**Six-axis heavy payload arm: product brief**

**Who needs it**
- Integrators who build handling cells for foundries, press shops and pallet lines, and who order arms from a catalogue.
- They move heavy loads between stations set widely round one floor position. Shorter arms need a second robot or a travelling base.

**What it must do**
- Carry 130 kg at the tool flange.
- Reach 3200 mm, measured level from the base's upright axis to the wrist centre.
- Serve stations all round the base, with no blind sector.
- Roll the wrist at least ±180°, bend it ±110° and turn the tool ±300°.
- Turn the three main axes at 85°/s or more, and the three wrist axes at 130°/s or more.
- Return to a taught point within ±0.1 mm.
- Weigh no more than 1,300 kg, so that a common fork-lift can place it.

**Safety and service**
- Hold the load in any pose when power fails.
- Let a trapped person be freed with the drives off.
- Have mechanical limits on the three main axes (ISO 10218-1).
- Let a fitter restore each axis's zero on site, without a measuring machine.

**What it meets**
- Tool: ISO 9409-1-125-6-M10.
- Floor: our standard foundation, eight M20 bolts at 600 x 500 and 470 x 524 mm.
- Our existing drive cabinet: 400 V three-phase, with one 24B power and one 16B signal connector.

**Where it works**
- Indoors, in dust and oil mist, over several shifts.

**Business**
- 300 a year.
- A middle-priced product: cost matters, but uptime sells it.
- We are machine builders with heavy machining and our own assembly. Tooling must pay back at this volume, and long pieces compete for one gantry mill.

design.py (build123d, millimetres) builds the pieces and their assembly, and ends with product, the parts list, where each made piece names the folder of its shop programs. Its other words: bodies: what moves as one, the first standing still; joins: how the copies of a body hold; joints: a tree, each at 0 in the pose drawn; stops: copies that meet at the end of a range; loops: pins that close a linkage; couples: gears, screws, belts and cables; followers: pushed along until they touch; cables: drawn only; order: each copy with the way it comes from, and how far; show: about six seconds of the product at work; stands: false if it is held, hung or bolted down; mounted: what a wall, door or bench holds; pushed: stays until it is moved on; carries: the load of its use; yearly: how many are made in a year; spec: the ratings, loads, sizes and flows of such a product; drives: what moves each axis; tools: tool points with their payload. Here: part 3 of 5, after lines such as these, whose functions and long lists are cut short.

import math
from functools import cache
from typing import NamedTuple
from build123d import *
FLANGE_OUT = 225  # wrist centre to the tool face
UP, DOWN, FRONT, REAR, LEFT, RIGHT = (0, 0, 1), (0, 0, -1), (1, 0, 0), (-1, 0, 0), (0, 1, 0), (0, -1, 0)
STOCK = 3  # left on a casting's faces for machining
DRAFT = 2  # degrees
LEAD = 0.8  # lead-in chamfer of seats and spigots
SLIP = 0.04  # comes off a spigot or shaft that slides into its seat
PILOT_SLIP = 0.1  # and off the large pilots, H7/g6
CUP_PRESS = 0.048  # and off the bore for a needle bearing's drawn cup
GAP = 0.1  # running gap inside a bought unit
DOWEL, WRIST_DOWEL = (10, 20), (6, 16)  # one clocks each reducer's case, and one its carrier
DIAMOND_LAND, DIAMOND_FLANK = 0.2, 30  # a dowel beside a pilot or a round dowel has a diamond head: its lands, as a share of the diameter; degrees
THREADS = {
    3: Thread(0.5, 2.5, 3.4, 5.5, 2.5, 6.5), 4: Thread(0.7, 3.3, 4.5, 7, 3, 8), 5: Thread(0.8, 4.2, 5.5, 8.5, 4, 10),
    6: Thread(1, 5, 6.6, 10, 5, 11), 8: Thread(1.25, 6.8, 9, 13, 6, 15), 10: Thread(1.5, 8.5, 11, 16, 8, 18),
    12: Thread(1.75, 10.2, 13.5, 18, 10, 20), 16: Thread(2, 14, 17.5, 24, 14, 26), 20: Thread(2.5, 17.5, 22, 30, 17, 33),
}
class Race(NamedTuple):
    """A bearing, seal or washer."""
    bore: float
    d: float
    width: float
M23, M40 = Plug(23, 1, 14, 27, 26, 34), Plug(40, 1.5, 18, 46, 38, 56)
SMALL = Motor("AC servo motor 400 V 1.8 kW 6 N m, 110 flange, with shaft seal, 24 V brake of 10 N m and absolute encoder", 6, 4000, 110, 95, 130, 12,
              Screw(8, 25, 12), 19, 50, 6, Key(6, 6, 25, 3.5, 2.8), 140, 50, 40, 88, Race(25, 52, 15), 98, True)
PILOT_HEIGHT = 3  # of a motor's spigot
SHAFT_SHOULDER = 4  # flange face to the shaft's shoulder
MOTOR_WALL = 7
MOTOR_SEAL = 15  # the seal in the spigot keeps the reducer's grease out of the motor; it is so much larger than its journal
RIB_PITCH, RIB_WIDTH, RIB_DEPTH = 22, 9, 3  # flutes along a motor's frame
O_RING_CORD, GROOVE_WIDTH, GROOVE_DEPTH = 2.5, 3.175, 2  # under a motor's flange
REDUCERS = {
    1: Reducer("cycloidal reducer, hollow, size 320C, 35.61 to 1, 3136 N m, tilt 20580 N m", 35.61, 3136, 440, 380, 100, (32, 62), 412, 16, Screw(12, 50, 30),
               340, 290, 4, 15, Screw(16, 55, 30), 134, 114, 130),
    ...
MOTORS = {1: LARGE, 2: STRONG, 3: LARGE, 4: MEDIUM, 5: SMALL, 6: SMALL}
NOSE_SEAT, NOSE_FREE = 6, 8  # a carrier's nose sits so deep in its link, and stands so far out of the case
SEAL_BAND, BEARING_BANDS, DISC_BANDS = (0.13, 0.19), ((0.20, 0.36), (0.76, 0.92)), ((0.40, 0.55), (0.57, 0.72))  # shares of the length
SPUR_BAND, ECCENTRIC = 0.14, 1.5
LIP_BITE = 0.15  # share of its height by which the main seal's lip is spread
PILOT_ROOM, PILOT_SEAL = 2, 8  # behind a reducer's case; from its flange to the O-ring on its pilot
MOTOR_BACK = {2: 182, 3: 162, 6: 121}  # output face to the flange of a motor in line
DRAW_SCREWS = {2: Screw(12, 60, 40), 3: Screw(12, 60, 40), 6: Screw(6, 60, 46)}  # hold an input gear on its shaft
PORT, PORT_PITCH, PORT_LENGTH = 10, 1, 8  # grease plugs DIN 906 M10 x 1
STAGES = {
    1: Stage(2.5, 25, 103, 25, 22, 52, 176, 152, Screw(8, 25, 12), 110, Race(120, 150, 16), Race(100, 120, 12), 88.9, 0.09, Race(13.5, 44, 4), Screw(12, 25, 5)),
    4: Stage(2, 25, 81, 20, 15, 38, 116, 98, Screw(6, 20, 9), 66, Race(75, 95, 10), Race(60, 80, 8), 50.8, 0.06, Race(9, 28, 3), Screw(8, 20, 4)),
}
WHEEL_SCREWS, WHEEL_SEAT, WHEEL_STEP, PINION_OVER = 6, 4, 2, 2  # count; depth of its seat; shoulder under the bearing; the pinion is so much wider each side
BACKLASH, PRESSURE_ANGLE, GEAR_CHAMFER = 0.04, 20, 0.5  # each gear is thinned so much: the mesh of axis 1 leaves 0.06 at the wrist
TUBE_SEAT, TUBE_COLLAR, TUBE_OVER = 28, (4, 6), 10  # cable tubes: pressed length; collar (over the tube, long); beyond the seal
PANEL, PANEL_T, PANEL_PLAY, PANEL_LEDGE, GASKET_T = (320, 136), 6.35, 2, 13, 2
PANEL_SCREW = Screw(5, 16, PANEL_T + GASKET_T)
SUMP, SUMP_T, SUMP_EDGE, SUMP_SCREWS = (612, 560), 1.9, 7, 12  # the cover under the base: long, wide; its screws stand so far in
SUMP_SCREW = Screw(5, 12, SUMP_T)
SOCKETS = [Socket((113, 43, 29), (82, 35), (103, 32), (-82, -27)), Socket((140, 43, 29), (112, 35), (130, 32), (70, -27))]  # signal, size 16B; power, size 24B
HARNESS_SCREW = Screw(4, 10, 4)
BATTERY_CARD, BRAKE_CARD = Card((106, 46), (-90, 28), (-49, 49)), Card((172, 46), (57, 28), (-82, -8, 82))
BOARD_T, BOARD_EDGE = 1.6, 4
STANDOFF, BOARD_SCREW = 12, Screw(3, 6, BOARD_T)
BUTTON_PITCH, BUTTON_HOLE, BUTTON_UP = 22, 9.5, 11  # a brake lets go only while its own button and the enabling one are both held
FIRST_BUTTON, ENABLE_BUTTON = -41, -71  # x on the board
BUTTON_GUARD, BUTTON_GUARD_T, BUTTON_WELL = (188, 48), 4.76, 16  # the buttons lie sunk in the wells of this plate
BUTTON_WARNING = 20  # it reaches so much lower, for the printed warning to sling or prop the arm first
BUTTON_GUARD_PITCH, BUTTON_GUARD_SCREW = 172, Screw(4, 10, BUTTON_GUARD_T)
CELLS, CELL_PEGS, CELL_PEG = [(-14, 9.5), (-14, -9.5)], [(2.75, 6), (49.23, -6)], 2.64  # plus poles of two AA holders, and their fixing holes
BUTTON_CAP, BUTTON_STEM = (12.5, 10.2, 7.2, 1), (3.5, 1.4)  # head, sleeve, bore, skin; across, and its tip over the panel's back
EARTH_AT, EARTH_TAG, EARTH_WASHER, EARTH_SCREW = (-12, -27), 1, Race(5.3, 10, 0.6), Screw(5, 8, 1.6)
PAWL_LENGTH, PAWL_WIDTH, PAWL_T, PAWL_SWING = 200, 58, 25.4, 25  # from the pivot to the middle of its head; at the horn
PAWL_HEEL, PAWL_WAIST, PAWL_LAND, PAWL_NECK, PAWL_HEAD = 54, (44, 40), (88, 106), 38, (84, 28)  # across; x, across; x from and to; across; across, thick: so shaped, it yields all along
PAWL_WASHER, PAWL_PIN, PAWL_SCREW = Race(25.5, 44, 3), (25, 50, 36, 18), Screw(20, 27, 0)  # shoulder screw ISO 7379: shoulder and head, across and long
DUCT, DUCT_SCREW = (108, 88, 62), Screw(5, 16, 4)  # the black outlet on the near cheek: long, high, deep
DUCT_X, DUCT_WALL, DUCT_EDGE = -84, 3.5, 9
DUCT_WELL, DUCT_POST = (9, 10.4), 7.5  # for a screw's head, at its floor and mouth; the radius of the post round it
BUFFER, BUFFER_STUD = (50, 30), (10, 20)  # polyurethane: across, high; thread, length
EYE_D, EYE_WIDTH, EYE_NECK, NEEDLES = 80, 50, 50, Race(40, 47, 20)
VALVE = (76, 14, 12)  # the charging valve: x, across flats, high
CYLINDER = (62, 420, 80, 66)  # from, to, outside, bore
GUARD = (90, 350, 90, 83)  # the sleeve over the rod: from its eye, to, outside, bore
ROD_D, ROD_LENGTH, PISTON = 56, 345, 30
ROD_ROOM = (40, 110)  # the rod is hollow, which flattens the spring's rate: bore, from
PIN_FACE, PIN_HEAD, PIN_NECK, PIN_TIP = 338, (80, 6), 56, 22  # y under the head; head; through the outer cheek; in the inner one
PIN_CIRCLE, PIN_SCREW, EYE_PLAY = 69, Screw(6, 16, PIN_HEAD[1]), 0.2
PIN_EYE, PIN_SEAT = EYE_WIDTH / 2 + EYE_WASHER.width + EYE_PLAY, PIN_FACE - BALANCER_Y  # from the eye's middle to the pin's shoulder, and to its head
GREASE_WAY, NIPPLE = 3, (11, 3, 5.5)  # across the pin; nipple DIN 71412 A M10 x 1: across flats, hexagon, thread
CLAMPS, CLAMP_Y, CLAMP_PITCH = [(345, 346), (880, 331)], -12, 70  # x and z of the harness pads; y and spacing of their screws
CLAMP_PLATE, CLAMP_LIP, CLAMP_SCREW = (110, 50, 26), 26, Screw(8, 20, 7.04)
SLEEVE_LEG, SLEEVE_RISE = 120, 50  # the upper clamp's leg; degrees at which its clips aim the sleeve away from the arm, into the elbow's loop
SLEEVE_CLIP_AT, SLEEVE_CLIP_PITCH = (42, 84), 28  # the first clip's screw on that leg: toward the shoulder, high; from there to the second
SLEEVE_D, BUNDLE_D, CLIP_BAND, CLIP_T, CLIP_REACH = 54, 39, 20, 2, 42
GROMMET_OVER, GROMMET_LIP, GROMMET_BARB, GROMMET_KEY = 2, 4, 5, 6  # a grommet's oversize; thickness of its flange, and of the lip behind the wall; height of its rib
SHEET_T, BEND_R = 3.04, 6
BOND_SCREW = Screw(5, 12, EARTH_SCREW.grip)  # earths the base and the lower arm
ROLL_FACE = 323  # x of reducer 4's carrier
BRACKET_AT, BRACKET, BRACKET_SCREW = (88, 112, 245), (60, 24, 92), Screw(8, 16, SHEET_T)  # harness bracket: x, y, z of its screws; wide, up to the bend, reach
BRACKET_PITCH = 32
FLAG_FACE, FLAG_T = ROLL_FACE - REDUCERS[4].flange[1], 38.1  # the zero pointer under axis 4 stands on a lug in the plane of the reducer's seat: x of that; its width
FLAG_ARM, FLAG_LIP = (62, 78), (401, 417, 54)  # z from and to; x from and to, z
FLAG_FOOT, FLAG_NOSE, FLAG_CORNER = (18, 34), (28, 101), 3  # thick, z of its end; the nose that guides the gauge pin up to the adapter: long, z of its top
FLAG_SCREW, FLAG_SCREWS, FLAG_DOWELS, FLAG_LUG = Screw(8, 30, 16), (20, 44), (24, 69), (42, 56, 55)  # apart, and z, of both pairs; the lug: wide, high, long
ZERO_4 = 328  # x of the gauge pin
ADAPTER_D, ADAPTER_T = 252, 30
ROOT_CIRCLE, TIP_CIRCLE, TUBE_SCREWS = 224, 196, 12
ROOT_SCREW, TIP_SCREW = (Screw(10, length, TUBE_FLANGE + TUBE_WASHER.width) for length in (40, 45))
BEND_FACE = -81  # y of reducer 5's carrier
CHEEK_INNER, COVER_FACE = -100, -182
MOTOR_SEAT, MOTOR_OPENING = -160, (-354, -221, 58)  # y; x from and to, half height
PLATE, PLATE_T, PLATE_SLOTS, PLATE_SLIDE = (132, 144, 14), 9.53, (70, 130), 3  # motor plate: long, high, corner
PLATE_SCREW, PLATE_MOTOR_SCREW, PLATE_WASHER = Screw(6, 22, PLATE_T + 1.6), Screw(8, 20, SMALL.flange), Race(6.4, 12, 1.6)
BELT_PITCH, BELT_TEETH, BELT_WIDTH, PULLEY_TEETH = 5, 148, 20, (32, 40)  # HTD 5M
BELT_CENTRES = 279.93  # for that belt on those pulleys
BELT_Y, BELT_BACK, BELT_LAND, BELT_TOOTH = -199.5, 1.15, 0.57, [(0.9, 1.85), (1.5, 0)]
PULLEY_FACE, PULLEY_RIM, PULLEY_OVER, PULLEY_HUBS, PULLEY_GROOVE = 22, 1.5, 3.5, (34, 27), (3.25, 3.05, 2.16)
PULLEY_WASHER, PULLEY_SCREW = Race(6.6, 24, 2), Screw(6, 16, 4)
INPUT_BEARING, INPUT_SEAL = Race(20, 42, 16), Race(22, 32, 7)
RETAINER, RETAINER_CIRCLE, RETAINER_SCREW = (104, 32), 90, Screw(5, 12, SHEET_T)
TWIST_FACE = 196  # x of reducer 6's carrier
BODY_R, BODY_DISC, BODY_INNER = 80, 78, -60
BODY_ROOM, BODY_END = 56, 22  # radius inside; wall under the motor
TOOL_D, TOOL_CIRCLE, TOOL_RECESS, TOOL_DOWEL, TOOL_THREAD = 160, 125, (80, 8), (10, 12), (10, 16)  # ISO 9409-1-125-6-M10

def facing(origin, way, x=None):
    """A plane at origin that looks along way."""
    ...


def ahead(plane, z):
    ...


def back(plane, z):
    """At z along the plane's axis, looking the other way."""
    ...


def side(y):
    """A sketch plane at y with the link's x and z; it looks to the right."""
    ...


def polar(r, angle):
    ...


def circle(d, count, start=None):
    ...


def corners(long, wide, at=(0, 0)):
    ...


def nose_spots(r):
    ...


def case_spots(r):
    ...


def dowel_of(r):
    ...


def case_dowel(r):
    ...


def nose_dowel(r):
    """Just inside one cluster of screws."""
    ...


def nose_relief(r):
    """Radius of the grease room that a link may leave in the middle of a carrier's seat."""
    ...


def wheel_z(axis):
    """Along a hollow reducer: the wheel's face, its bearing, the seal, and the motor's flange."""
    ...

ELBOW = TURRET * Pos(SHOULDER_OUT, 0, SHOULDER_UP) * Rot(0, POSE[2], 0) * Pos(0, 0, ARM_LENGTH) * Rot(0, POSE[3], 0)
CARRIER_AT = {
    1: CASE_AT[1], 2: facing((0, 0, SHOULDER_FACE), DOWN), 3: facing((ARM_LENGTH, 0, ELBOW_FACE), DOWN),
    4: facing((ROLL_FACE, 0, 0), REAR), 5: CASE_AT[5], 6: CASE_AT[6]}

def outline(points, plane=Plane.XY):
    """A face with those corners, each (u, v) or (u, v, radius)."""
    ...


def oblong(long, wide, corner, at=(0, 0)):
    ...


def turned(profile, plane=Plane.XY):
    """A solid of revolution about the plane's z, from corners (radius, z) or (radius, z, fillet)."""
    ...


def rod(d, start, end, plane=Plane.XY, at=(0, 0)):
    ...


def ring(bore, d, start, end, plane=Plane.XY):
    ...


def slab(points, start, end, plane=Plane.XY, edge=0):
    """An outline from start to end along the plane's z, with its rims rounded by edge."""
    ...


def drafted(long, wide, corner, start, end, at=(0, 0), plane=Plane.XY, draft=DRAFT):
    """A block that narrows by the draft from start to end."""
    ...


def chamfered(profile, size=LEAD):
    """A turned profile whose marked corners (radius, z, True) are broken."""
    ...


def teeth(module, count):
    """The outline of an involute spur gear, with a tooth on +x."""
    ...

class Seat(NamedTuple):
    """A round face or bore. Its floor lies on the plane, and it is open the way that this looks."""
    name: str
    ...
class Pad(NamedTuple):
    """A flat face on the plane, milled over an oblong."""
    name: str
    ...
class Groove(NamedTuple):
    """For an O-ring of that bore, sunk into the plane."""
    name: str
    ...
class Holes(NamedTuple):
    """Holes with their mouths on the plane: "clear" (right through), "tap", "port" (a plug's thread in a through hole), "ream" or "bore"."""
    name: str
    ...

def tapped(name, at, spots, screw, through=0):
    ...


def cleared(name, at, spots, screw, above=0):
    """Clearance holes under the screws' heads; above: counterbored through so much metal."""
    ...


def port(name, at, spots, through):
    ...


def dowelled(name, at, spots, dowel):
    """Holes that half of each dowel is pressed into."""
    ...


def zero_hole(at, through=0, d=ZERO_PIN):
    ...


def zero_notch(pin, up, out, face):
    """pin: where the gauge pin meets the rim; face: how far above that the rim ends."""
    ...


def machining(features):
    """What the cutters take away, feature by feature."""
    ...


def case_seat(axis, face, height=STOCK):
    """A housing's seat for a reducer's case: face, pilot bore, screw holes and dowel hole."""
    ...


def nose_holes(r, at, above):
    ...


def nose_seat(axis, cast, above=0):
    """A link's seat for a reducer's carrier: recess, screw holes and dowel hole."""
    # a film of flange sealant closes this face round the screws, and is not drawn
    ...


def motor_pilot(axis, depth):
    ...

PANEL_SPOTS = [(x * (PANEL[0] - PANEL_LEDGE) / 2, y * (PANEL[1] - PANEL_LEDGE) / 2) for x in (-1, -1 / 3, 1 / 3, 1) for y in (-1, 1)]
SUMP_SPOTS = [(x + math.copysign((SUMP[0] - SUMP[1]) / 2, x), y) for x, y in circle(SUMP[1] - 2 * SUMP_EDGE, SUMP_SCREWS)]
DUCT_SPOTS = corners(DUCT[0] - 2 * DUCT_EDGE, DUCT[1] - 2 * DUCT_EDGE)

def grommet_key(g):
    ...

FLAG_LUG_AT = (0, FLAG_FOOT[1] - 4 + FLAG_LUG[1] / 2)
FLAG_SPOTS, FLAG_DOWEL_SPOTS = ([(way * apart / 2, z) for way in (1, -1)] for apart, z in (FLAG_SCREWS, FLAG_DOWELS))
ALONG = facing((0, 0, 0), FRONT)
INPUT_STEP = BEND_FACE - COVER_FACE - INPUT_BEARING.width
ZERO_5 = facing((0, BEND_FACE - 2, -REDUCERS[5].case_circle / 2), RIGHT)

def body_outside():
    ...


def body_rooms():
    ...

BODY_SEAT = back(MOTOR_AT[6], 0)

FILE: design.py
BODY_CUTS = [
    Seat("Rim at axis 5", ahead(CARRIER_AT[5], NOSE_SEAT), 2 * BODY_DISC + 4, STOCK, REDUCERS[5].nose - 2 * STOCK),
    *nose_seat(5, 2 * nose_relief(REDUCERS[5]) - 4, BODY_INNER - BEND_FACE - REDUCERS[5].nose_screw.grip),
    zero_hole(ZERO_5, BODY_INNER - BEND_FACE, WRIST_DOWEL[0]),
    *case_seat(6, 2 * BODY_R + 4),
    Pad("Face for motor 6", BODY_SEAT, (2 * BODY_R + 10, 2 * BODY_R), spots=[(0, BODY_R + BODY_INNER + 2)], open=True),
    motor_pilot(6, BODY_END + 2)]
BODY_PORT = facing((TWIST_FACE - REDUCERS[6].length - 16, 0, 3 - BODY_R), DOWN)
BODY_JIG = [port("Grease port of axis 6", BODY_PORT, [(0, 0)], 25), tapped("Motor screws", BODY_SEAT, circle(SMALL.circle, 4), SMALL.screw)]


def make_wrist_body():
    with BuildPart() as body:
        add(body_outside())
        add(body_rooms(), mode=Mode.SUBTRACT)
        add(machining(BODY_CUTS + BODY_JIG), mode=Mode.SUBTRACT)
    return body.part


# ================================================================ turned pieces: an outside and a bore, each (radius, z) with z rising
def spun(outside, bore=()):
    """The sketch of a turned piece."""
    inner = list(bore) or [(0, outside[0][1]), (0, outside[-1][1])]
    return outline([*outside, *inner[::-1]], Plane.XZ)


def shaft(steps, size=LEAD):
    """An outside from steps (diameter, from, to), with its free edges broken."""
    points = [(0, steps[0][1])]
    for k, (d, start, end) in enumerate(steps):
        points += [(d / 2, start, *[True][:k == 0 or steps[k - 1][0] + 2 * size < d]), (d / 2, end, *[True][:k == len(steps) - 1 or steps[k + 1][0] + 2 * size < d])]
    return chamfered([*points, (0, steps[-1][2])], size)[1:-1]


def hollow(steps, size=LEAD):
    """A bore from steps (diameter, from, to), with its mouths broken."""
    points = [(1000, steps[0][1])]
    for k, (d, start, end) in enumerate(steps):
        points += [(d / 2, start, *[True][:k == 0 or steps[k - 1][0] - 2 * size > d]), (d / 2, end, *[True][:k == len(steps) - 1 or steps[k + 1][0] - 2 * size > d])]
    return chamfered([*points, (1000, steps[-1][2])], size)[1:-1]


def keyway(shaft_d, key, start, end):
    """A hub's keyway, on +x."""
    return slab(corners(shaft_d / 2 + key.hub, key.width, ((shaft_d / 2 + key.hub) / 2, 0)), start, end)


def pinion_turning(axis):
    s, m = STAGES[axis], MOTORS[axis]
    end = m.shaft_length + 1
    start = end - s.width - 2 * PINION_OVER
    return shaft([(s.hub, SHAFT_SHOULDER, start), (s.module * (s.pinion + 2), start, end)], GEAR_CHAMFER), hollow([(m.shaft, SHAFT_SHOULDER, end)], GEAR_CHAMFER), (start, end)


def pinion(axis):
    s, m = STAGES[axis], MOTORS[axis]
    outside, bore, (start, end) = pinion_turning(axis)
    with BuildPart() as gear:
        revolve(spun(outside, bore), Axis.Z)
        extrude(Plane.XY.offset(start) * (Face(Wire.make_circle(s.module * s.pinion)) - teeth(s.module, s.pinion)), end - start + 1, UP, mode=Mode.SUBTRACT)
        add(keyway(m.shaft, m.key, 0, end + 1), mode=Mode.SUBTRACT)
    return gear.part


def make_axis_1_pinion():
    return pinion(1)


def make_axis_4_pinion():
    return pinion(4)


def wheel_turning(axis):
    s = STAGES[axis]
    step = s.width + WHEEL_STEP
    outside = shaft([(s.module * (s.wheel + 2), 0, s.width), (s.bearing.bore + 6, s.width, step), (s.bearing.bore, step, step + s.bearing.width - 1)], GEAR_CHAMFER)
    return outside, hollow([(s.flange, 0, WHEEL_SEAT), (s.sleeve_bore, WHEEL_SEAT, outside[-1][1])], GEAR_CHAMFER)


def wheel_holes(axis):
    s = STAGES[axis]
    return cleared("Wheel screws", Plane.XY.offset(WHEEL_SEAT + s.screw.grip), circle(s.circle, WHEEL_SCREWS), s.screw, s.width - WHEEL_SEAT - s.screw.grip)


def wheel(axis):
    s = STAGES[axis]
    with BuildPart() as gear:
        revolve(spun(*wheel_turning(axis)), Axis.Z)
        extrude(Plane.XY.offset(-1) * (Face(Wire.make_circle(s.module * s.wheel)) - teeth(s.module, s.wheel)), s.width + 2, UP, mode=Mode.SUBTRACT)
        add(wheel_holes(axis).cut(), mode=Mode.SUBTRACT)
    return gear.part


def make_axis_1_wheel():
    return wheel(1)


def make_axis_4_wheel():
    return wheel(4)


def tube_turning(axis):
    """Pressed into the link below the carrier; the seal runs on its far end."""
    s = STAGES[axis]
    end = wheel_z(axis)[2] + s.seal.width + TUBE_OVER
    outside = shaft([(s.seal.bore + s.press, -TUBE_SEAT, 0), (s.seal.bore + TUBE_COLLAR[0], 0, TUBE_COLLAR[1]), (s.seal.bore, TUBE_COLLAR[1], end)])
    return outside, hollow([(s.tube_bore, -TUBE_SEAT, end)], 1.5)


def cable_tube(axis):
    with BuildPart() as tube:
        revolve(spun(*tube_turning(axis)), Axis.Z)
    return tube.part


def make_axis_1_cable_tube():
    return cable_tube(1)


def make_axis_4_cable_tube():
    return cable_tube(4)


ADAPTER_TURNING = (shaft([(ADAPTER_D, -ADAPTER_T, NOSE_SEAT)]), hollow([(STAGES[4].seal.bore, -ADAPTER_T, 0), (REDUCERS[4].nose, 0, NOSE_SEAT)]))
ADAPTER_CUTS = [
    *nose_holes(REDUCERS[4], Plane.XY, ADAPTER_T - REDUCERS[4].nose_screw.grip),
    zero_notch((0, ADAPTER_D / 2, ROLL_FACE - ZERO_4), UP, LEFT, NOSE_SEAT + ZERO_4 - ROLL_FACE),
    tapped("Tube screws", back(Plane.XY, -ADAPTER_T), circle(ROOT_CIRCLE, TUBE_SCREWS), ROOT_SCREW),
    dowelled("Tube dowels", back(Plane.XY, -ADAPTER_T), circle(ROOT_CIRCLE, 2, 0), DOWEL)]


def make_forearm_adapter():
    with BuildPart() as adapter:
        revolve(spun(*ADAPTER_TURNING), Axis.Z)
        add(machining(ADAPTER_CUTS), mode=Mode.SUBTRACT)
    return adapter.part


TOOL_FACE = TWIST_FACE - FLANGE_OUT
TOOL_OUTSIDE = shaft([(TOOL_D, TOOL_FACE, NOSE_SEAT)], 1)
TOOL_AT = back(Plane.XY, TOOL_FACE)
TOOL_RECESSES = [Seat("Tool pilot", ahead(TOOL_AT, -TOOL_RECESS[1]), *TOOL_RECESS, mouth=TOOL_RECESS[1]), Seat("Carrier seat", Plane.XY, REDUCERS[6].nose, NOSE_SEAT, mouth=NOSE_SEAT)]
TOOL_CUTS = [
    *nose_holes(REDUCERS[6], Plane.XY, -TOOL_FACE - REDUCERS[6].nose_screw.grip),
    zero_hole(facing((*case_dowel(REDUCERS[6]), NOSE_SEAT), UP), NOSE_SEAT - TOOL_FACE + 1, WRIST_DOWEL[0]),
    Holes("Tool screws", TOOL_AT, circle(TOOL_CIRCLE, 6), "tap", *TOOL_THREAD),
    Holes("Tool dowel", TOOL_AT, [(TOOL_CIRCLE / 2, 0)], "ream", *TOOL_DOWEL),
    port("Grease port", TOOL_RECESSES[0].at, [(0, 0)], -TOOL_FACE - TOOL_RECESS[1])]


def make_tool_flange():
    with BuildPart() as flange:
        revolve(spun(TOOL_OUTSIDE), Axis.Z)
        add(machining(TOOL_RECESSES + TOOL_CUTS), mode=Mode.SUBTRACT)
    return flange.part


PIN_OUTSIDE = shaft([(NEEDLES.bore - SLIP / 2, -PIN_EYE - PIN_TIP, PIN_EYE), (PIN_NECK - SLIP, PIN_EYE, PIN_SEAT), (PIN_HEAD[0], PIN_SEAT, PIN_SEAT + PIN_HEAD[1])])
PIN_TOP = Plane.XY.offset(PIN_SEAT + PIN_HEAD[1])
PIN_CUTS = [cleared("Keeper screws", PIN_TOP, circle(PIN_CIRCLE, 2, 0), PIN_SCREW),
            port("Grease way", PIN_TOP, [(0, 0)], PIN_TOP.origin.Z + GREASE_WAY),  # its thread also takes the puller
            Holes("Grease outlet", facing((NEEDLES.bore / 2, 0, 0), FRONT), [(0, 0)], "clear", GREASE_WAY, NEEDLES.bore / 2)]


@cache
def make_balancer_pin():
    with BuildPart() as pin:
        revolve(spun(PIN_OUTSIDE), Axis.Z)
        add(machining(PIN_CUTS), mode=Mode.SUBTRACT)
    return pin.part


# ================================================================ sheet pieces
def posts_of(card):
    return [(x, way * (card.size[1] / 2 - BOARD_EDGE)) for x in card.posts for way in (1, -1)]


def shifted(spots, at):
    return [(at[0] + x, at[1] + y) for x, y in spots]


HARNESS_SPOTS = [spot for socket in SOCKETS for spot in corners(*socket.holes, socket.at)]
STANDOFF_SPOTS = [spot for card in (BATTERY_CARD, BRAKE_CARD) for spot in shifted(posts_of(card), card.at)]
BUTTONS = [(x, BUTTON_UP) for x in (*(FIRST_BUTTON + k * BUTTON_PITCH for k in range(len(MOTORS))), ENABLE_BUTTON)]
BUTTON_SPOTS = shifted(BUTTONS, BRAKE_CARD.at)
BUTTON_GUARD_AT = (BRAKE_CARD.at[0], BRAKE_CARD.at[1] + BUTTON_UP)
BUTTON_GUARD_SPOTS = circle(BUTTON_GUARD_PITCH, 2, 0)
PANEL_OUTLINE = oblong(*PANEL, 6)
PANEL_WINDOWS = [oblong(*socket.cut, 2, socket.at) for socket in SOCKETS]
PANEL_HOLES = [Holes(name, Plane.XY.offset(PANEL_T), spots, "clear", d, PANEL_T) for name, spots, d in (
    ("Panel screws", PANEL_SPOTS, THREADS[PANEL_SCREW.m].clear), ("Buttons", BUTTON_SPOTS, BUTTON_HOLE))]
PANEL_TAPS = [Holes(name, Plane.XY.offset(PANEL_T), spots, "tap", m, PANEL_T, through=PANEL_T) for name, spots, m in (
    ("Socket screws", HARNESS_SPOTS, HARNESS_SCREW.m), ("Standoffs", STANDOFF_SPOTS, BOARD_SCREW.m), ("Earth screw", [EARTH_AT], EARTH_SCREW.m),
    ("Guard screws", shifted(BUTTON_GUARD_SPOTS, BUTTON_GUARD_AT), BUTTON_GUARD_SCREW.m))]


def pierced(holes, thickness):
    return [rod(d, -1, thickness + 1, at=spot) for d, spots in holes for spot in spots]


def make_connector_panel():
    with BuildPart() as panel:
        extrude(outline(PANEL_OUTLINE), PANEL_T)
        extrude([outline(window) for window in PANEL_WINDOWS], PANEL_T, mode=Mode.SUBTRACT)
        add(machining(PANEL_HOLES + PANEL_TAPS), mode=Mode.SUBTRACT)
    return panel.part


GASKET_WINDOW = oblong(PANEL[0] - 2 * PANEL_LEDGE, PANEL[1] - 2 * PANEL_LEDGE, 8)
GASKET_HOLES = [(PANEL_HOLES[0].d, PANEL_SPOTS)]


def make_panel_gasket():
    with BuildPart() as gasket:
        extrude(outline(PANEL_OUTLINE), GASKET_T)
        extrude(outline(GASKET_WINDOW), GASKET_T, mode=Mode.SUBTRACT)
        add(pierced(GASKET_HOLES, GASKET_T), mode=Mode.SUBTRACT)
    return gasket.part


BUTTON_GUARD_OUTLINE = oblong(*BUTTON_GUARD, 5, (0, -BUTTON_WARNING / 2))
BUTTON_GUARD_HOLES = [(BUTTON_WELL, [(x, 0) for x, _ in BUTTONS]), (THREADS[BUTTON_GUARD_SCREW.m].clear + 0.5, BUTTON_GUARD_SPOTS)]


def make_button_guard():
    with BuildPart() as guard:
        extrude(outline(BUTTON_GUARD_OUTLINE), BUTTON_GUARD_T)
        add(pierced(BUTTON_GUARD_HOLES, BUTTON_GUARD_T), mode=Mode.SUBTRACT)
    return guard.part


SUMP_OUTLINE = oblong(*SUMP, SUMP[1] / 2 - 1)
SUMP_HOLES = [(THREADS[SUMP_SCREW.m].clear, SUMP_SPOTS)]


def make_base_cover():
    """Closes the base from below."""
    # it is bedded in sealant, which is not drawn
    with BuildPart() as cover:
        extrude(outline(SUMP_OUTLINE), SUMP_T)
        add(pierced(SUMP_HOLES, SUMP_T), mode=Mode.SUBTRACT)
    return cover.part


PAWL_HALF = [(-PAWL_HEEL / 2, PAWL_HEEL / 2, PAWL_HEEL / 2 - 0.5), (PAWL_HEEL / 4, PAWL_HEEL / 2, 30), (PAWL_WAIST[0], PAWL_WAIST[1] / 2, 60), *((x, PAWL_WIDTH / 2, 20) for x in PAWL_LAND),
             (PAWL_LENGTH - PAWL_HEAD[1] / 2, PAWL_NECK / 2, 7), *((PAWL_LENGTH + way * PAWL_HEAD[1] / 2, PAWL_HEAD[0] / 2, PAWL_HEAD[1] / 2 - 0.5) for way in (-1, 1))]
PAWL_OUTLINE = [*((x, -y, r) for x, y, r in PAWL_HALF), *PAWL_HALF[::-1]]
PAWL_JIG = [Holes("Pivot", Plane.XY.offset(PAWL_T), [(0, 0)], "ream", PAWL_PIN[0], PAWL_T, through=PAWL_T)]


def make_stop_pawl():
    """Soft, so that it bends in a crash and spares the castings. Its hammer head keeps the blow level, and far from the horn."""
    with BuildPart() as pawl:
        extrude(outline(PAWL_OUTLINE), PAWL_T)
        add(machining(PAWL_JIG), mode=Mode.SUBTRACT)
    return pawl.part


PLATE_SLOT = PLATE_SCREW.m + 1
PLATE_CUTS = [Seat("Pilot of motor 5", Plane.XY.offset(-1), SMALL.pilot, PLATE_T + 1),
              tapped("Motor screws", Plane.XY.offset(PLATE_T), circle(SMALL.circle, 4), PLATE_MOTOR_SCREW, PLATE_T)]


def make_motor_plate():
    with BuildPart() as plate:
        extrude(outline(oblong(*PLATE)), PLATE_T)
        with BuildSketch():  # slots, to tension the belt
            with Locations(*corners(*PLATE_SLOTS)):
                SlotCenterToCenter(2 * PLATE_SLIDE, PLATE_SLOT)
        extrude(amount=PLATE_T, mode=Mode.SUBTRACT)
        add(machining(PLATE_CUTS), mode=Mode.SUBTRACT)
    return plate.part


RETAINER_HOLES = [(RETAINER[1], [(0, 0)]), (THREADS[RETAINER_SCREW.m].clear, circle(RETAINER_CIRCLE, 3, 0))]


def make_bearing_retainer():
    with BuildPart() as retainer:
        with BuildSketch():
            Circle(RETAINER[0] / 2)
        extrude(amount=SHEET_T)
        add(pierced(RETAINER_HOLES, SHEET_T), mode=Mode.SUBTRACT)
    return retainer.part


class Angle(NamedTuple):
    """A strip with one square bend: its foot lies on z = 0 from -heel to toe, where the leg rises."""
    width: float
    heel: float
    toe: float
    leg: float
    hole: float
    foot_holes: list
    leg_holes: list = []  # (y, z)
    more_holes: list = []  # in the foot: (diameter, spots)
    thickness: float = SHEET_T
    radius: float = BEND_R


CLAMP_ANGLE = Angle(*CLAMP_PLATE, CLAMP_LIP, THREADS[CLAMP_SCREW.m].clear, circle(CLAMP_PITCH, 2, 90), more_holes=[(THREADS[BOND_SCREW.m].clear, [(0, 0)])])
SLEEVE_ANGLE = CLAMP_ANGLE._replace(leg=SLEEVE_LEG, more_holes=[], leg_holes=[
    (SLEEVE_CLIP_AT[0] - along, SLEEVE_CLIP_AT[1] + up) for along, up in ((0, 0), polar(SLEEVE_CLIP_PITCH, SLEEVE_RISE))])
BRACKET_ANGLE = Angle(BRACKET[0], 16, *BRACKET[1:], THREADS[BRACKET_SCREW.m].clear, circle(BRACKET_PITCH, 2, 90), [(BRACKET[0] / 2 - 13, BRACKET[2] - 34)])


def angle(a):
    t = a.thickness
    section = [(-a.heel, 0), (a.toe, 0, a.radius + t), (a.toe, a.leg), (a.toe - t, a.leg), (a.toe - t, t, a.radius), (-a.heel, t)]
    with BuildPart() as strip:
        extrude(outline(section, Plane.XZ), a.width / 2, both=True)
        add(pierced([(a.hole, a.foot_holes), *a.more_holes], t) + [rod(a.hole, a.toe - t - 1, a.toe + 1, Plane.YZ, spot) for spot in a.leg_holes], mode=Mode.SUBTRACT)
    return strip.part


def make_clamp_plate():
    return angle(CLAMP_ANGLE)


def make_sleeve_bracket():
    return angle(SLEEVE_ANGLE)


@cache
def make_harness_bracket():
    return angle(BRACKET_ANGLE)


def pointer_outline(stock=0):
    """From the side, with the elbow's x and z."""
    (under, top), (lip, tip, low), heel = FLAG_ARM, FLAG_LIP, FLAG_FACE + FLAG_FOOT[0]
    rear, front = ZERO_4 - FLAG_NOSE[0] / 2, ZERO_4 + FLAG_NOSE[0] / 2
    return [(FLAG_FACE - stock, FLAG_FOOT[1], 0), (heel, FLAG_FOOT[1], 0), *((x, z, FLAG_CORNER) for x, z in (
        (heel, under), (lip, under), (lip, low), (tip, low), (tip, top), (front, top), (front, FLAG_NOSE[1]), (rear, FLAG_NOSE[1]), (rear, top))), (FLAG_FACE - stock, top, 0)]


POINTER_PLACE = ELBOW * Location(side(FLAG_T / 2))
POINTER_FOOT = facing((FLAG_FACE, 0, FLAG_T / 2), REAR, UP)
POINTER_CUTS = [
    Pad("Foot", POINTER_FOOT, (FLAG_T + 8, FLAG_LUG[1] + 8), spots=[FLAG_LUG_AT], open=True),
    Holes("Dowel holes", POINTER_FOOT, FLAG_DOWEL_SPOTS, "ream", WRIST_DOWEL[0], WRIST_DOWEL[1] / 2 + 1),
    Holes("Screw holes", POINTER_FOOT, FLAG_SPOTS, "clear", THREADS[FLAG_SCREW.m].clear, FLAG_FOOT[0]),
    cleared("Screw seats", facing((FLAG_FACE + FLAG_SCREW.grip, 0, FLAG_T / 2), FRONT, DOWN), FLAG_SPOTS, FLAG_SCREW, FLAG_FOOT[0] - FLAG_SCREW.grip)._replace(depth=0)]
POINTER_JIG = [zero_hole(facing((ZERO_4, FLAG_ARM[0], FLAG_T / 2), RIGHT), FLAG_NOSE[1] - FLAG_ARM[0])]


def make_zero_pointer():
    """A gauge block on a dowel and a diamond pin, which can be taken off and put back without losing the zero of axis 4."""
    with BuildPart() as pointer:
        extrude(outline(pointer_outline()), FLAG_T)
        add(machining(POINTER_CUTS + POINTER_JIG), mode=Mode.SUBTRACT)
    return pointer.part


DUCT_OUTLET = SLEEVE_D / 2 + 1  # height of the sleeve's middle over the cheek


@cache
def duct_outside():
    thread = THREADS[DUCT_SCREW.m]
    well = turned([(0, DUCT_SCREW.grip), (DUCT_WELL[0] / 2, DUCT_SCREW.grip), (DUCT_WELL[1] / 2, DUCT[2] + 1), (0, DUCT[2] + 1)])
    with BuildPart() as duct:
        add(drafted(*DUCT[:2], 6, 0, DUCT[2], draft=DRAFT / 2))
        fillet(duct.edges().group_by(Axis.Z)[-1], 1.5)
        add([Pos(*spot) * well for spot in DUCT_SPOTS] + pierced([(thread.clear, DUCT_SPOTS)], DUCT_SCREW.grip), mode=Mode.SUBTRACT)
    return duct.part


@cache
def duct_room():
    """Its inside, and the arch for the sleeve."""
    lean = (DUCT_OUTLET + 1) * math.tan(math.radians(DRAFT))
    arch = [(-DUCT_OUTLET - lean, -1), (DUCT_OUTLET + lean, -1), (DUCT_OUTLET - lean, 2 * DUCT_OUTLET, DUCT_OUTLET - 1.5), (lean - DUCT_OUTLET, 2 * DUCT_OUTLET, DUCT_OUTLET - 1.5)]
    post = 2 * (DUCT_EDGE + DUCT_POST)
    with BuildPart() as room:
        add(drafted(DUCT[0] - 2 * DUCT_WALL, DUCT[1] - 2 * DUCT_WALL, 3, -1, DUCT[2] - DUCT_WALL, draft=DRAFT / 2))
        add(slab(arch, 0, DUCT[0] / 2 + 1, Plane.YZ))
        add([drafted(post, post, DUCT_POST, DUCT[2], -2, corner, draft=DRAFT / 3) for corner in corners(*DUCT[:2])], mode=Mode.SUBTRACT)
    return room.part


def make_harness_duct():
    """Covers the harness where it leaves the fork and turns forward into its sleeve."""
    with BuildPart() as duct:
        add(duct_outside())
        add(duct_room(), mode=Mode.SUBTRACT)
    return duct.part


def board(card, *holes):
    with BuildPart() as bare:
        extrude(outline(oblong(*card.size, 2)), BOARD_T)
        add(pierced([(3.2, posts_of(card)), *holes], BOARD_T), mode=Mode.SUBTRACT)
    return bare.part


def make_battery_board():
    return board(BATTERY_CARD, (CELL_PEG, [(x + u, y + v) for x, y in CELLS for u, v in CELL_PEGS]))


def make_brake_board():
    return board(BRAKE_CARD)


# ================================================================ bought: servo motors; z along the shaft from the flange's face, x toward the sockets
def motor_bore(m):
    return m.circle - THREADS[m.screw.m].head - 6 - 2 * MOTOR_WALL


def motor_section(m):
    """Square, with a notch at each corner for the screws."""
    half, notch = m.square / 2 - 2, THREADS[m.screw.m].head / 2 + 3
    inner = m.circle / 2 * math.sqrt(0.5) - notch
    quarter = [(half, inner, 3), (inner, inner, notch), (inner, half, 3)]
    return [(x * c - y * s, x * s + y * c, r) for c, s in ((1, 0), (0, 1), (-1, 0), (0, -1)) for x, y, r in quarter]


def socket_places(m):
    """The tops of the power socket and of the encoder's."""
    return [facing((x, 0, z), FRONT, DOWN) for x, z in ((m.square / 2 - 2 + m.power.socket, -m.frame - m.brake / 2), (m.cap_d / 2 + M23.socket, -m.frame - m.brake - m.cap / 2))]


def motor_bearings(m):
    return [-SHAFT_SHOULDER - m.bearing.width, -m.frame - m.bearing.width - 2]


def motor_seal(m):
    return Race(m.bearing.bore, m.bearing.bore + MOTOR_SEAL, SHAFT_SHOULDER + PILOT_HEIGHT)


@cache
def make_motor_frame(m):
    flutes = int((m.circle * math.sqrt(0.5) - THREADS[m.screw.m].head - 12) // RIB_PITCH)
    shield = SHAFT_SHOULDER + m.bearing.width
    with BuildPart() as frame:
        extrude(outline(oblong(m.square, m.square, m.square / 10)), -m.flange)
        extrude(outline(motor_section(m), Plane.XY.offset(-m.flange)), m.flange - m.frame)
        revolve(spun(shaft([(m.pilot - SLIP, -1, PILOT_HEIGHT)], 0.5)), Axis.Z)
        add([slab(corners(2 * RIB_DEPTH, RIB_WIDTH, (m.square / 2 - 2, (k - (flutes - 1) / 2) * RIB_PITCH)), 12 - m.frame, -m.flange - 14).rotate(Axis.Z, turn)
             for k in range(flutes) for turn in (0, 90, 180, 270)], mode=Mode.SUBTRACT)
        add([rod(motor_bore(m), -m.frame, -shield), rod(m.bearing.d, -shield, -SHAFT_SHOULDER), rod(motor_seal(m).d, -shield, PILOT_HEIGHT)], mode=Mode.SUBTRACT)
        add([rod(THREADS[m.screw.m].clear, -m.flange, 0, at=spot) for spot in circle(m.circle, 4)], mode=Mode.SUBTRACT)
        if m.grooved:
            add(Groove("O-ring groove", Plane.XY, m.o_ring).cut(), mode=Mode.SUBTRACT)
    return frame.part


@cache
def make_motor_stator(m):
    r, start, end = motor_bore(m) / 2, 4 - m.frame, -SHAFT_SHOULDER - m.bearing.width - 4
    head = m.square / 8  # of the windings
    with BuildPart() as stator:
        revolve(outline([(0.66 * r, start, 4), (0.9 * r, start, 4), (0.9 * r, start + head), (r, start + head), (r, end - head), (0.9 * r, end - head), (0.9 * r, end, 4),
                         (0.66 * r, end, 4), (0.66 * r, end - head), (0.6 * r, end - head), (0.6 * r, start + head), (0.66 * r, start + head)], Plane.XZ), Axis.Z)
    return stator.part


def key_place(m, shaft_d, end):
    """Where a key lies, on +x near the end of a shaft."""
    return facing((shaft_d / 2 - m.key.sunk, 0, end - 3 - m.key.length / 2), FRONT, UP)


def key_seat(m, shaft_d, end):
    return slab(oblong(m.key.length, m.key.width, m.key.width / 2 - 0.01), 0, m.key.height, key_place(m, shaft_d, end))


@cache
def make_motor_rotor(m):
    front, rear = motor_bearings(m)
    magnets, journal, stub = 1.2 * motor_bore(m) / 2 - 2, m.bearing.bore - SLIP, m.shaft / 2
    brake, head = -m.frame - m.brake, m.square / 8 + 4
    with BuildPart() as rotor:
        revolve(spun(shaft([(stub, brake - m.cap / 2, brake + 7), (motor_bore(m) * 0.7, brake + 7, brake + 11), (journal, brake + 11, rear + m.bearing.width), (journal + 6, rear + m.bearing.width, head - m.frame),
                            (magnets, head - m.frame, front - head), (journal + 6, front - head, front), (journal, front, SHAFT_SHOULDER), (m.shaft - SLIP / 2, SHAFT_SHOULDER, m.shaft_length)], 0.5)), Axis.Z)
        add([key_seat(m, m.shaft, m.shaft_length), rod(m.centre, m.shaft_length - 2.5 * m.centre - 2, m.shaft_length)], mode=Mode.SUBTRACT)
    return rotor.part


@cache
def make_motor_bearing(m):
    with BuildPart() as bearing:
        add(ring(m.bearing.bore, m.bearing.d, 0, m.bearing.width))
    return bearing.part


def socket_on(place, plug):
    return rod(plug.thread, -plug.socket - 3, 0, place).cut(rod(plug.thread - 4, -8, 1, place))


@cache
def make_motor_end_shield(m):
    """Holds the rear bearing and the brake, and carries the power socket."""
    start, rear = -m.frame - m.brake, motor_bearings(m)[1]
    with BuildPart() as shield:
        extrude(outline(motor_section(m), Plane.XY.offset(-m.frame)), -m.brake)
        chamfer(shield.edges().group_by(Axis.Z)[-1], 1)
        add(socket_on(socket_places(m)[0], m.power))
        add([rod(m.bearing.d, rear, -m.frame), rod(motor_bore(m) - 6, start + 6.8, rear), rod(m.shaft / 2 + 2, start, rear)], mode=Mode.SUBTRACT)
    return shield.part


@cache
def make_motor_brake(m):
    """Magnet body, coil and spring-loaded armature; its disc turns with the rotor."""
    with BuildPart() as brake:
        add(ring(m.bearing.bore + 8, motor_bore(m) - 6, -m.frame - m.brake + 11.2, motor_bearings(m)[1]))
    return brake.part


@cache
def make_motor_encoder(m):
    start = -m.frame - m.brake
    with BuildPart() as encoder:
        add(rod(m.cap_d * 0.6, start - 0.7 * m.cap, start))
        add(rod(m.shaft / 2 + 2 * GAP, start - m.cap / 2 - 1, start), mode=Mode.SUBTRACT)
    return encoder.part


@cache
def make_motor_cap(m):
    start = -m.frame - m.brake
    with BuildPart() as cap:
        revolve(outline([(0, start - m.cap), (m.cap_d / 2, start - m.cap, 6), (m.cap_d / 2, start), (0, start)], Plane.XZ), Axis.Z)
        add(socket_on(socket_places(m)[1], M23))
        add(rod(m.cap_d - 8, start - m.cap + 4, start), mode=Mode.SUBTRACT)
    return cap.part


@cache
def make_plug(p):
    """Its nut on z, its outlet on +x."""
    r, nut, top = p.thread / 2, p.d / 2, p.height + p.thread / 2 + 0.5
    with BuildPart() as plug:
        revolve(outline([(r, -9), (nut, -9), (nut, 8), (nut - 2, 10), (nut - 2, top, 6), (0, top), (0, 0), (r, 0)], Plane.XZ), Axis.Z)
        add(turned([(0, 0), (r - 1.5, 0), (r - 1.5, p.reach - 12), (r, p.reach - 12), (r, p.reach - 2), (r - 2.5, p.reach), (0, p.reach)], facing((0, 0, p.height), FRONT)))
    return plug.part


# ================================================================ bought: reducers; teeth, lobes and rollers are left plain
def race_radii(r):
    """Inside and outside of the main bearings."""
    outer = (r.nose + r.pilot) / 4
    return r.nose - outer, outer


def band(r, shares):
    return [share * r.length for share in shares]


def crank_spots(r):
    return circle(2 * r.crank, 3, 0)


def posts(r, more):
    """The carrier's three posts, which pass through the discs."""
    half = r.spread * (r.cluster - 1) / 2
    with BuildSketch() as sketch:
        for middle in (60, 180, 300):
            SlotArc(Edge.make_circle(r.nose_circle / 2, start_angle=middle - half, end_angle=middle + half), THREADS[r.nose_screw.m].clear + 4 + 2 * more)
    return sketch.sketch


@cache
def make_reducer_case(r):
    outer, (start, end) = race_radii(r)[1], r.flange
    with BuildPart() as case:
        revolve(spun(shaft([(r.pilot - PILOT_SLIP, NOSE_FREE, start), (r.d, start, end), (r.pilot - PILOT_SLIP, end, r.length - 4)], 0.5), [(outer, NOSE_FREE), (outer, r.length - 4)]), Axis.Z)
        add([rod(r.case_screw.m if r.through else THREADS[r.case_screw.m].clear, start, end, at=spot) for spot in case_spots(r)], mode=Mode.SUBTRACT)
        add(rod(dowel_of(r)[0], start, end, at=case_dowel(r)), mode=Mode.SUBTRACT)
        add(ring(r.pilot - 2 * GROOVE_DEPTH, r.pilot, end + PILOT_SEAL - GROOVE_WIDTH / 2, end + PILOT_SEAL + GROOVE_WIDTH / 2), mode=Mode.SUBTRACT)
    return case.part


@cache
def make_reducer_carrier(r):
    inner, step = race_radii(r)[0] - GAP / 2, BEARING_BANDS[0][0] * r.length
    start, end = DISC_BANDS[0][0] * r.length - 1, DISC_BANDS[1][1] * r.length + 1
    thread = THREADS[r.nose_screw.m]
    with BuildPart() as carrier:
        revolve(spun(shaft([(r.nose - PILOT_SLIP, 0, step - GAP), (2 * inner, step - GAP, r.length)], 0.5), [(r.bore / 2, 0), (r.bore / 2, r.length)]), Axis.Z)
        add(rod(r.pilot, start, end), mode=Mode.SUBTRACT)
        extrude(Plane.XY.offset(start) * (posts(r, 0) & Face(Wire.make_circle(inner))), end - start, UP)
        add([rod(2 * r.crank - r.pinion + 1, 0, SPUR_BAND * r.length + 1, at=spot) for spot in crank_spots(r)], mode=Mode.SUBTRACT)
        add([rod(r.nose / 10 + 2 * GAP, 0, r.length, at=spot) for spot in crank_spots(r)], mode=Mode.SUBTRACT)
        add(rod(dowel_of(r)[0], 0, dowel_of(r)[1] / 2 + 1, at=nose_dowel(r)), mode=Mode.SUBTRACT)
        if r.through:
            add(Holes("Screws", Plane.XY.offset(r.nose_screw.grip), nose_spots(r), "clear", thread.clear, r.nose_screw.grip, thread.sink, r.length).cut(), mode=Mode.SUBTRACT)
        else:
            add([rod(r.nose_screw.m, 0, r.nose_screw.tapped, at=spot) for spot in nose_spots(r)], mode=Mode.SUBTRACT)
    return carrier.part


@cache
def make_reducer_gears(r):
    """Three crankshafts with their spur gears, and the two cycloid discs, half a turn apart."""
    with BuildPart() as gears:
        for way, shares in zip((1, -1), DISC_BANDS):
            start, end = band(r, shares)
            add(ring(r.bore + 2 * ECCENTRIC + 2, 2 * (race_radii(r)[1] - ECCENTRIC - GAP), start, end, facing((way * ECCENTRIC, 0, 0), UP)))
        extrude(posts(r, ECCENTRIC + 0.5), r.length, UP, mode=Mode.SUBTRACT)
        add([rod(r.nose / 10, 1, r.length - 1, at=spot) for spot in crank_spots(r)])
        add([rod(2 * r.crank - r.pinion - 2 * GAP, 1, SPUR_BAND * r.length, at=spot) for spot in crank_spots(r)])
    return gears.part


@cache
def make_reducer_bearing(r):
    """One of the two angular-contact main bearings."""
    inner, outer = race_radii(r)
    start, end = band(r, BEARING_BANDS[0])
    with BuildPart() as bearing:
        add(ring(2 * inner, 2 * outer, 0, end - start))
    return bearing.part


def make_reducer_seal(r):
    """The lip seal between case and carrier."""
    start, end = band(r, SEAL_BAND)
    d = 2 * race_radii(r)[1]
    return make_lip_seal(Race(r.nose - LIP_BITE * (d - r.nose), d, end - start), start)

@cache
def make_input_gear(axis):
    """Sits on the shaft of a motor in line; drawn in the motor's frame."""
    r, m, screw = REDUCERS[axis], MOTORS[axis], DRAW_SCREWS[axis]
    hub, end = m.shaft_length + m.shaft / 2, MOTOR_BACK[axis] - 1
    thread, seat = THREADS[screw.m], m.shaft_length + screw.grip
    with BuildPart() as gear:
        revolve(spun(shaft([(r.bore - 4, SHAFT_SHOULDER + 1, hub), (r.pinion, hub, end)], 0.5),
                     hollow([(m.shaft, SHAFT_SHOULDER + 1, m.shaft_length), (thread.clear, m.shaft_length, seat), (thread.sink, seat, end)], 0.3)), Axis.Z)
        add(keyway(m.shaft, m.key, 0, m.shaft_length), mode=Mode.SUBTRACT)
    return gear.part


@cache
def make_input_sleeve(axis):
    """The hollow input of reducers 1 and 4, with a flange for the wheel."""
    r, s = REDUCERS[axis], STAGES[axis]
    face = wheel_z(axis)[0] + WHEEL_SEAT
    with BuildPart() as sleeve:
        revolve(spun(shaft([(r.pinion, 1, r.length / 2), (r.bore - GAP, r.length / 2, r.length + 4), (s.flange - SLIP, r.length + 4, face)], 0.5), [(s.sleeve_bore / 2, 1), (s.sleeve_bore / 2, face)]), Axis.Z)
        add([rod(s.screw.m, r.length + 4, face, at=spot) for spot in circle(s.circle, WHEEL_SCREWS)], mode=Mode.SUBTRACT)
    return sleeve.part


PULLEY_END = BEND_FACE - BELT_Y + PULLEY_FACE / 2 + PULLEY_RIM
INPUT_END = PULLEY_END - 2


def make_input_shaft():
    """Reducer 5's input, which carries the pulley."""
    r = REDUCERS[5]
    with BuildPart() as axle:
        revolve(spun(shaft([(r.pinion, 1, r.length / 2), (INPUT_SEAL.bore, r.length / 2, INPUT_STEP), (INPUT_BEARING.bore, INPUT_STEP, INPUT_END)], 0.4)), Axis.Z)
        add([key_seat(SMALL, INPUT_BEARING.bore, INPUT_END + 1), rod(PULLEY_SCREW.m, INPUT_END - 17, INPUT_END)], mode=Mode.SUBTRACT)
    return axle.part


# ================================================================ bought: belt drive; motor 5's pulley at the origin, the reducer's on +x
PITCH_RADII = [n * BELT_PITCH / math.tau for n in PULLEY_TEETH]
BELT_LEAN = math.asin((PITCH_RADII[0] - PITCH_RADII[1]) / BELT_CENTRES)
BELT_RUN = BELT_CENTRES * math.cos(BELT_LEAN)


def on_belt(s, h):
    """The point s along the pitch line, clockwise from the top of the first pulley, and h outside it."""
    (r1, r2), a = PITCH_RADII, BELT_LEAN
    wrap = r2 * (math.pi - 2 * a)
    if s < BELT_RUN:
        return (r1 + h) * math.sin(a) + s * math.cos(a), (r1 + h) * math.cos(a) - s * math.sin(a)
    if s < BELT_RUN + wrap:
        t = math.pi / 2 - a - (s - BELT_RUN) / r2
        return BELT_CENTRES + (r2 + h) * math.cos(t), (r2 + h) * math.sin(t)
    s -= BELT_RUN + wrap
    if s < BELT_RUN:
        return BELT_CENTRES + (r2 + h) * math.sin(a) - s * math.cos(a), -(r2 + h) * math.cos(a) - s * math.sin(a)
    t = a - math.pi / 2 - (s - BELT_RUN) / r1
    return (r1 + h) * math.cos(t), (r1 + h) * math.sin(t)


def make_belt():
    half = [(u, -BELT_LAND - depth) for u, depth in BELT_TOOTH]
    inside = [on_belt((k + 0.5) * BELT_PITCH + u, h) for k in range(BELT_TEETH) for u, h in [(-u, h) for u, h in half[::-1]] + half]
    first, second = on_belt(0, BELT_BACK), on_belt(BELT_RUN, BELT_BACK)
    with BuildPart() as belt:
        with BuildLine() as outside:
            Line(first, second)
            ThreePointArc(second, (BELT_CENTRES + PITCH_RADII[1] + BELT_BACK, 0), (second[0], -second[1]))
            Line((second[0], -second[1]), (first[0], -first[1]))
            ThreePointArc((first[0], -first[1]), (-PITCH_RADII[0] - BELT_BACK, 0), first)
        extrude(Face(outside.wire(), [Wire.make_polygon(inside)]), BELT_WIDTH / 2, both=True)
    return belt.part


def make_pulley(k):
    """k: 0 on motor 5, 1 on the reducer. Its teeth are centred on z = 0; its keyway looks to the rear."""
    r, half = PITCH_RADII[k] - BELT_LAND, PULLEY_FACE / 2
    bore, start = (SMALL.shaft, INPUT_BEARING.bore)[k], BELT_Y - (MOTOR_SEAT - SHAFT_SHOULDER, COVER_FACE)[k]
    x, y = on_belt(((BELT_TEETH - 1), math.ceil(BELT_RUN / BELT_PITCH))[k] * BELT_PITCH + BELT_PITCH / 2, 0)
    top, bottom, depth = PULLEY_GROOVE
    with BuildPart() as pulley:
        revolve(spun([(PULLEY_HUBS[k] / 2, start), (PULLEY_HUBS[k] / 2, -half - PULLEY_RIM), (r + PULLEY_OVER, -half - PULLEY_RIM), (r + PULLEY_OVER, -half), (r, -half),
                      (r, half), (r + PULLEY_OVER, half), (r + PULLEY_OVER, half + PULLEY_RIM)], hollow([(bore, start, half + PULLEY_RIM)], 0.3)), Axis.Z)
        with BuildSketch():
            with PolarLocations(r, PULLEY_TEETH[k], math.degrees(math.atan2(y, x - k * BELT_CENTRES))):
                Polygon((0.3, top / 2), (-depth, bottom / 2 - 0.4), (-depth, 0.4 - bottom / 2), (0.3, -top / 2), align=None)
        extrude(amount=half, both=True, mode=Mode.SUBTRACT)
        add(keyway(bore, SMALL.key, start, half + PULLEY_RIM).rotate(Axis.Z, 180), mode=Mode.SUBTRACT)
    return pulley.part


# ================================================================ bought: the balancer; x from its rear eye toward the front one, z along the pins
def eye(neck):
    """An eye at the origin, with its neck as far as x = neck."""
    with BuildPart() as lug:
        add(rod(EYE_D, -EYE_WIDTH / 2, EYE_WIDTH / 2))
        add(slab(corners(abs(neck), EYE_NECK, (neck / 2, 0)), 2 - EYE_WIDTH / 2, EYE_WIDTH / 2 - 2))
        add(rod(NEEDLES.d - CUP_PRESS, -EYE_WIDTH, EYE_WIDTH), mode=Mode.SUBTRACT)
    return lug.part


def make_balancer_cylinder():
    start, end, d, bore = CYLINDER
    with BuildPart() as cylinder:
        add(turned([(0, start), (d / 2, start, 6), (d / 2, end, 2), (ROD_D / 2 + GAP / 2, end), (ROD_D / 2 + GAP / 2, end - PISTON), (bore / 2, end - PISTON), (bore / 2, start + 20), (0, start + 20)], ALONG))
        add(eye(start + 2))
        add(Location(facing((VALVE[0], -d / 2, 0), RIGHT)) * hexagon(VALVE[1], -3, VALVE[2]))
    return cylinder.part


def make_balancer_rod():
    """Drawn from its own eye."""
    start, end, d, bore = GUARD
    piston = CYLINDER[3] / 2 - GAP / 2
    with BuildPart() as plunger:
        add(turned([(0, start), (d / 2, start, 8), (d / 2, end - 14), (d / 2 + 1.5, end - 14), (d / 2 + 1.5, end), (bore / 2, end), (bore / 2, start + 16), (ROD_D / 2, start + 16),
                    (ROD_D / 2, ROD_LENGTH - 20), (piston, ROD_LENGTH - 20), (piston, ROD_LENGTH), (ROD_ROOM[0] / 2, ROD_LENGTH), (ROD_ROOM[0] / 2, ROD_ROOM[1]), (0, ROD_ROOM[1])],
                   facing((0, 0, 0), REAR)))
        add(eye(-start - 2))
    return plunger.part


# ================================================================ bought: standard parts
def hexagon(across_flats, start, end):
    return slab(circle(across_flats / math.cos(math.pi / 6), 6), start, end)


@cache
def make_screw(m, length):
    """ISO 4762."""
    t = THREADS[m]
    with BuildPart() as screw:
        revolve(outline([(0, -length), (m / 2 - 0.4, -length), (m / 2, 0.4 - length), (m / 2, 0), (t.head / 2, 0), (t.head / 2, 0.9 * m), (t.head / 2 - 0.1 * m, m), (0, m)], Plane.XZ), Axis.Z)
        add(hexagon(t.key, 0.45 * m, m), mode=Mode.SUBTRACT)
    return screw.part


@cache
def make_nut():
    """ISO 7040 M8, with a nylon insert."""
    with BuildPart() as nut:
        add([hexagon(13, 0, 6.8), turned([(0, 6.8), (6.1, 6.8), (6.1, 9.2, 1), (0, 9.2)])])
        add(rod(8, 0, 9.2), mode=Mode.SUBTRACT)
    return nut.part


@cache
def make_ring(race):
    """A washer or a needle cup."""
    with BuildPart() as plain:
        add(ring(race.bore, race.d, 0, race.width))
    return plain.part


def ball_track(race, more=0):
    return Solid.make_torus((race.bore + race.d) / 4, 0.14 * (race.d - race.bore) + more, Plane.XY.offset(race.width / 2))


@cache
def make_inner_ring(race):
    with BuildPart() as inner:
        add(ring(race.bore, race.bore + 0.32 * (race.d - race.bore), 0, race.width))
        add(ball_track(race, GAP / 2), mode=Mode.SUBTRACT)
    return inner.part


@cache
def make_outer_ring(race):
    """With the balls and shields."""
    section = race.d - race.bore
    with BuildPart() as outer:
        add(ring(race.bore + 0.32 * section + GAP, race.d, 0.3, race.width - 0.3))
        add([ring(race.d - 0.32 * section, race.d, 0, race.width), ball_track(race)])
    return outer.part


@cache
def make_lip_seal(race, z=0):
    """DIN 3760 A; the air side lies on z."""
    r, h, w = race.bore / 2, (race.d - race.bore) / 2, race.width
    case = [(0.93, 0), (1, 0.1), (1, 0.9), (0.93, 1), (0.76, 1), (0.76, 0.28)]
    lip = [(0.4, 0.28), (0.4, 0.95), (0.25, 0.95), (0, 0.72), (0.22, 0.28), (0.22, 0)]
    with BuildPart() as seal:
        revolve(outline([(r + a * h, z + b * w) for a, b in case + lip], Plane.XZ), Axis.Z)
    return seal.part


@cache
def make_o_ring(bore):
    with BuildPart() as o_ring:
        Torus((bore + O_RING_CORD) / 2, O_RING_CORD / 2)
    return o_ring.part


@cache
def make_key(key):
    with BuildPart() as feather:
        extrude(outline(oblong(key.length, key.width, key.width / 2 - 0.01)), key.height)
    return feather.part


@cache
def make_dowel(d, length):
    with BuildPart() as dowel:
        revolve(spun(shaft([(d, 0, length)], d / 10)), Axis.Z)
    return dowel.part


@cache
def make_diamond_pin(d, length):
    """Its shank is pressed in below z = 0. Its head holds only along y, and is free toward the pilot or round dowel, which lies on x."""
    r, head, half, lead, land = d / 2, (d - SLIP) / 2, length / 2, d / 10, DIAMOND_LAND * d / 2
    waist = land + r * math.tan(math.radians(DIAMOND_FLANK))
    with BuildPart() as pin:
        revolve(outline([(0, -half), (r - lead, -half), (r, lead - half), (r, 0), (head, 0), (head, half - lead), (head - lead, half), (0, half)], Plane.XZ), Axis.Z)
        add([slab([(way * land, r), (way * waist, 0), (way * land, -r), (way * d, -r), (way * d, r)], 0, length) for way in (1, -1)], mode=Mode.SUBTRACT)
    return pin.part


@cache
def make_grease_nipple():
    flats, body, deep = NIPPLE
    with BuildPart() as nipple:
        revolve(spun([(PORT / 2 - 0.6, -deep), (PORT / 2, 0.6 - deep), (PORT / 2, 0), (3, 0), (3, body), (2.5, body + 1.5), (2.5, body + 3), (3.25, body + 4), (3.25, body + 5), (1.6, body + 7.5)]), Axis.Z)
        add(hexagon(flats, 0, body))
        add(rod(2.5, -deep, body), mode=Mode.SUBTRACT)
    return nipple.part


def make_shoulder_screw():
    """ISO 7379; the shoulder's end seats on z = 0."""
    d, long, head, high = PAWL_PIN
    with BuildPart() as screw:
        revolve(spun(shaft([(PAWL_SCREW.m, -PAWL_SCREW.length, 0), (d - SLIP, 0, long), (head, long, long + high)], 0.3)), Axis.Z)
        add(hexagon(12, long + 0.4 * high, long + high), mode=Mode.SUBTRACT)
    return screw.part


@cache
def make_grease_plug():
    with BuildPart() as plug:
        revolve(spun(shaft([(PORT, -PORT_LENGTH, 0)], 0.4)), Axis.Z)
        add(hexagon(5, -4, 0), mode=Mode.SUBTRACT)
    return plug.part


@cache
def make_buffer():
    with BuildPart() as buffer:
        revolve(outline([(0, -BUFFER_STUD[1]), (BUFFER_STUD[0] / 2, -BUFFER_STUD[1]), (BUFFER_STUD[0] / 2, 0), (BUFFER[0] / 2, 0), (BUFFER[0] / 2, BUFFER[1], 3), (0, BUFFER[1])], Plane.XZ), Axis.Z)
    return buffer.part


CLIP_UP, BUNDLE_UP = (d / 2 + CLIP_T + 0.5 for d in (SLEEVE_D, BUNDLE_D))


@cache
def make_p_clip(up):
    """Its screw stands at the origin; what it holds runs along y, on the side of -x, with its middle so far up."""
    # its rubber lining, which grips, is not drawn
    with BuildPart() as clip:
        with BuildSketch(Plane.XZ):
            with Locations((-CLIP_REACH, up)):
                Circle(up)
            with Locations((-CLIP_REACH, 0)):
                Rectangle(CLIP_REACH + CLIP_BAND / 2, 2 * CLIP_T, align=Align.MIN)
            with Locations((-CLIP_REACH, up)):
                Circle(up - CLIP_T, mode=Mode.SUBTRACT)
        extrude(amount=CLIP_BAND / 2, both=True)
        add(rod(8.4, 0, 2 * CLIP_T), mode=Mode.SUBTRACT)
    return clip.part


@cache
def make_harness_socket(s):
    """Bulkhead housing with its insert, which reaches through the panel."""
    long, wide, high = s.size
    with BuildPart() as socket:
        extrude(outline(oblong(long, wide, 5)), HARNESS_SCREW.grip)
        extrude(outline(oblong(long - 20, wide, 5)), high)
        extrude(outline(oblong(s.cut[0] - 2, s.cut[1] - 1, 2)), -16)
        extrude(outline(oblong(long - 28, wide - 8, 2), Plane.XY.offset(high)), -12, mode=Mode.SUBTRACT)
        add(pierced([(THREADS[HARNESS_SCREW.m].clear, corners(*s.holes))], HARNESS_SCREW.grip), mode=Mode.SUBTRACT)
    return socket.part


@cache
def make_standoff():
    with BuildPart() as standoff:
        add([hexagon(5.5, 0, STANDOFF), rod(BOARD_SCREW.m, -6, 0)])
        add(rod(BOARD_SCREW.m, STANDOFF - 7, STANDOFF), mode=Mode.SUBTRACT)
    return standoff.part


@cache
def make_button_cap():
    """Seals a button's hole; z from the panel's back."""
    (head, sleeve, bore, skin), (stem, tip) = BUTTON_CAP, BUTTON_STEM
    with BuildPart() as cap:
        revolve(outline([(0, tip), (stem / 2, tip), (stem / 2, PANEL_T), (bore / 2, PANEL_T), (bore / 2, 2), (sleeve / 2 - 0.6, 2), (sleeve / 2, 3), (sleeve / 2, PANEL_T),
                         (head / 2, PANEL_T), (head / 2, PANEL_T + skin, 0.8), (0, PANEL_T + skin)], Plane.XZ), Axis.Z)
    return cap.part


def grommet_end(g):
    return -g.length - GROMMET_BARB * bool(g.barb)


def make_grommet(g):
    """z = 0 is the mouth of its hole."""
    r, end = (g.hole + GROMMET_OVER) / 2, grommet_end(g)
    tail = [(r - 3, end), (g.barb / 2, -1 - g.length), (g.barb / 2, -g.length), (r, -g.length)] if g.barb else [(r - 2, end), (r, end + 3)]
    with BuildPart() as grommet:
        revolve(outline([(0, end), *tail, (r, 0), (g.flange / 2, 0), (g.flange / 2, GROMMET_LIP, 2), (0, GROMMET_LIP)], Plane.XZ), Axis.Z)
        if g.key:
            extrude(outline(grommet_key(g)), g.length, DOWN)
        add([rod(d + GAP, end, GROMMET_LIP, at=spot) for d, spot in g.cables], mode=Mode.SUBTRACT)
    return grommet.part
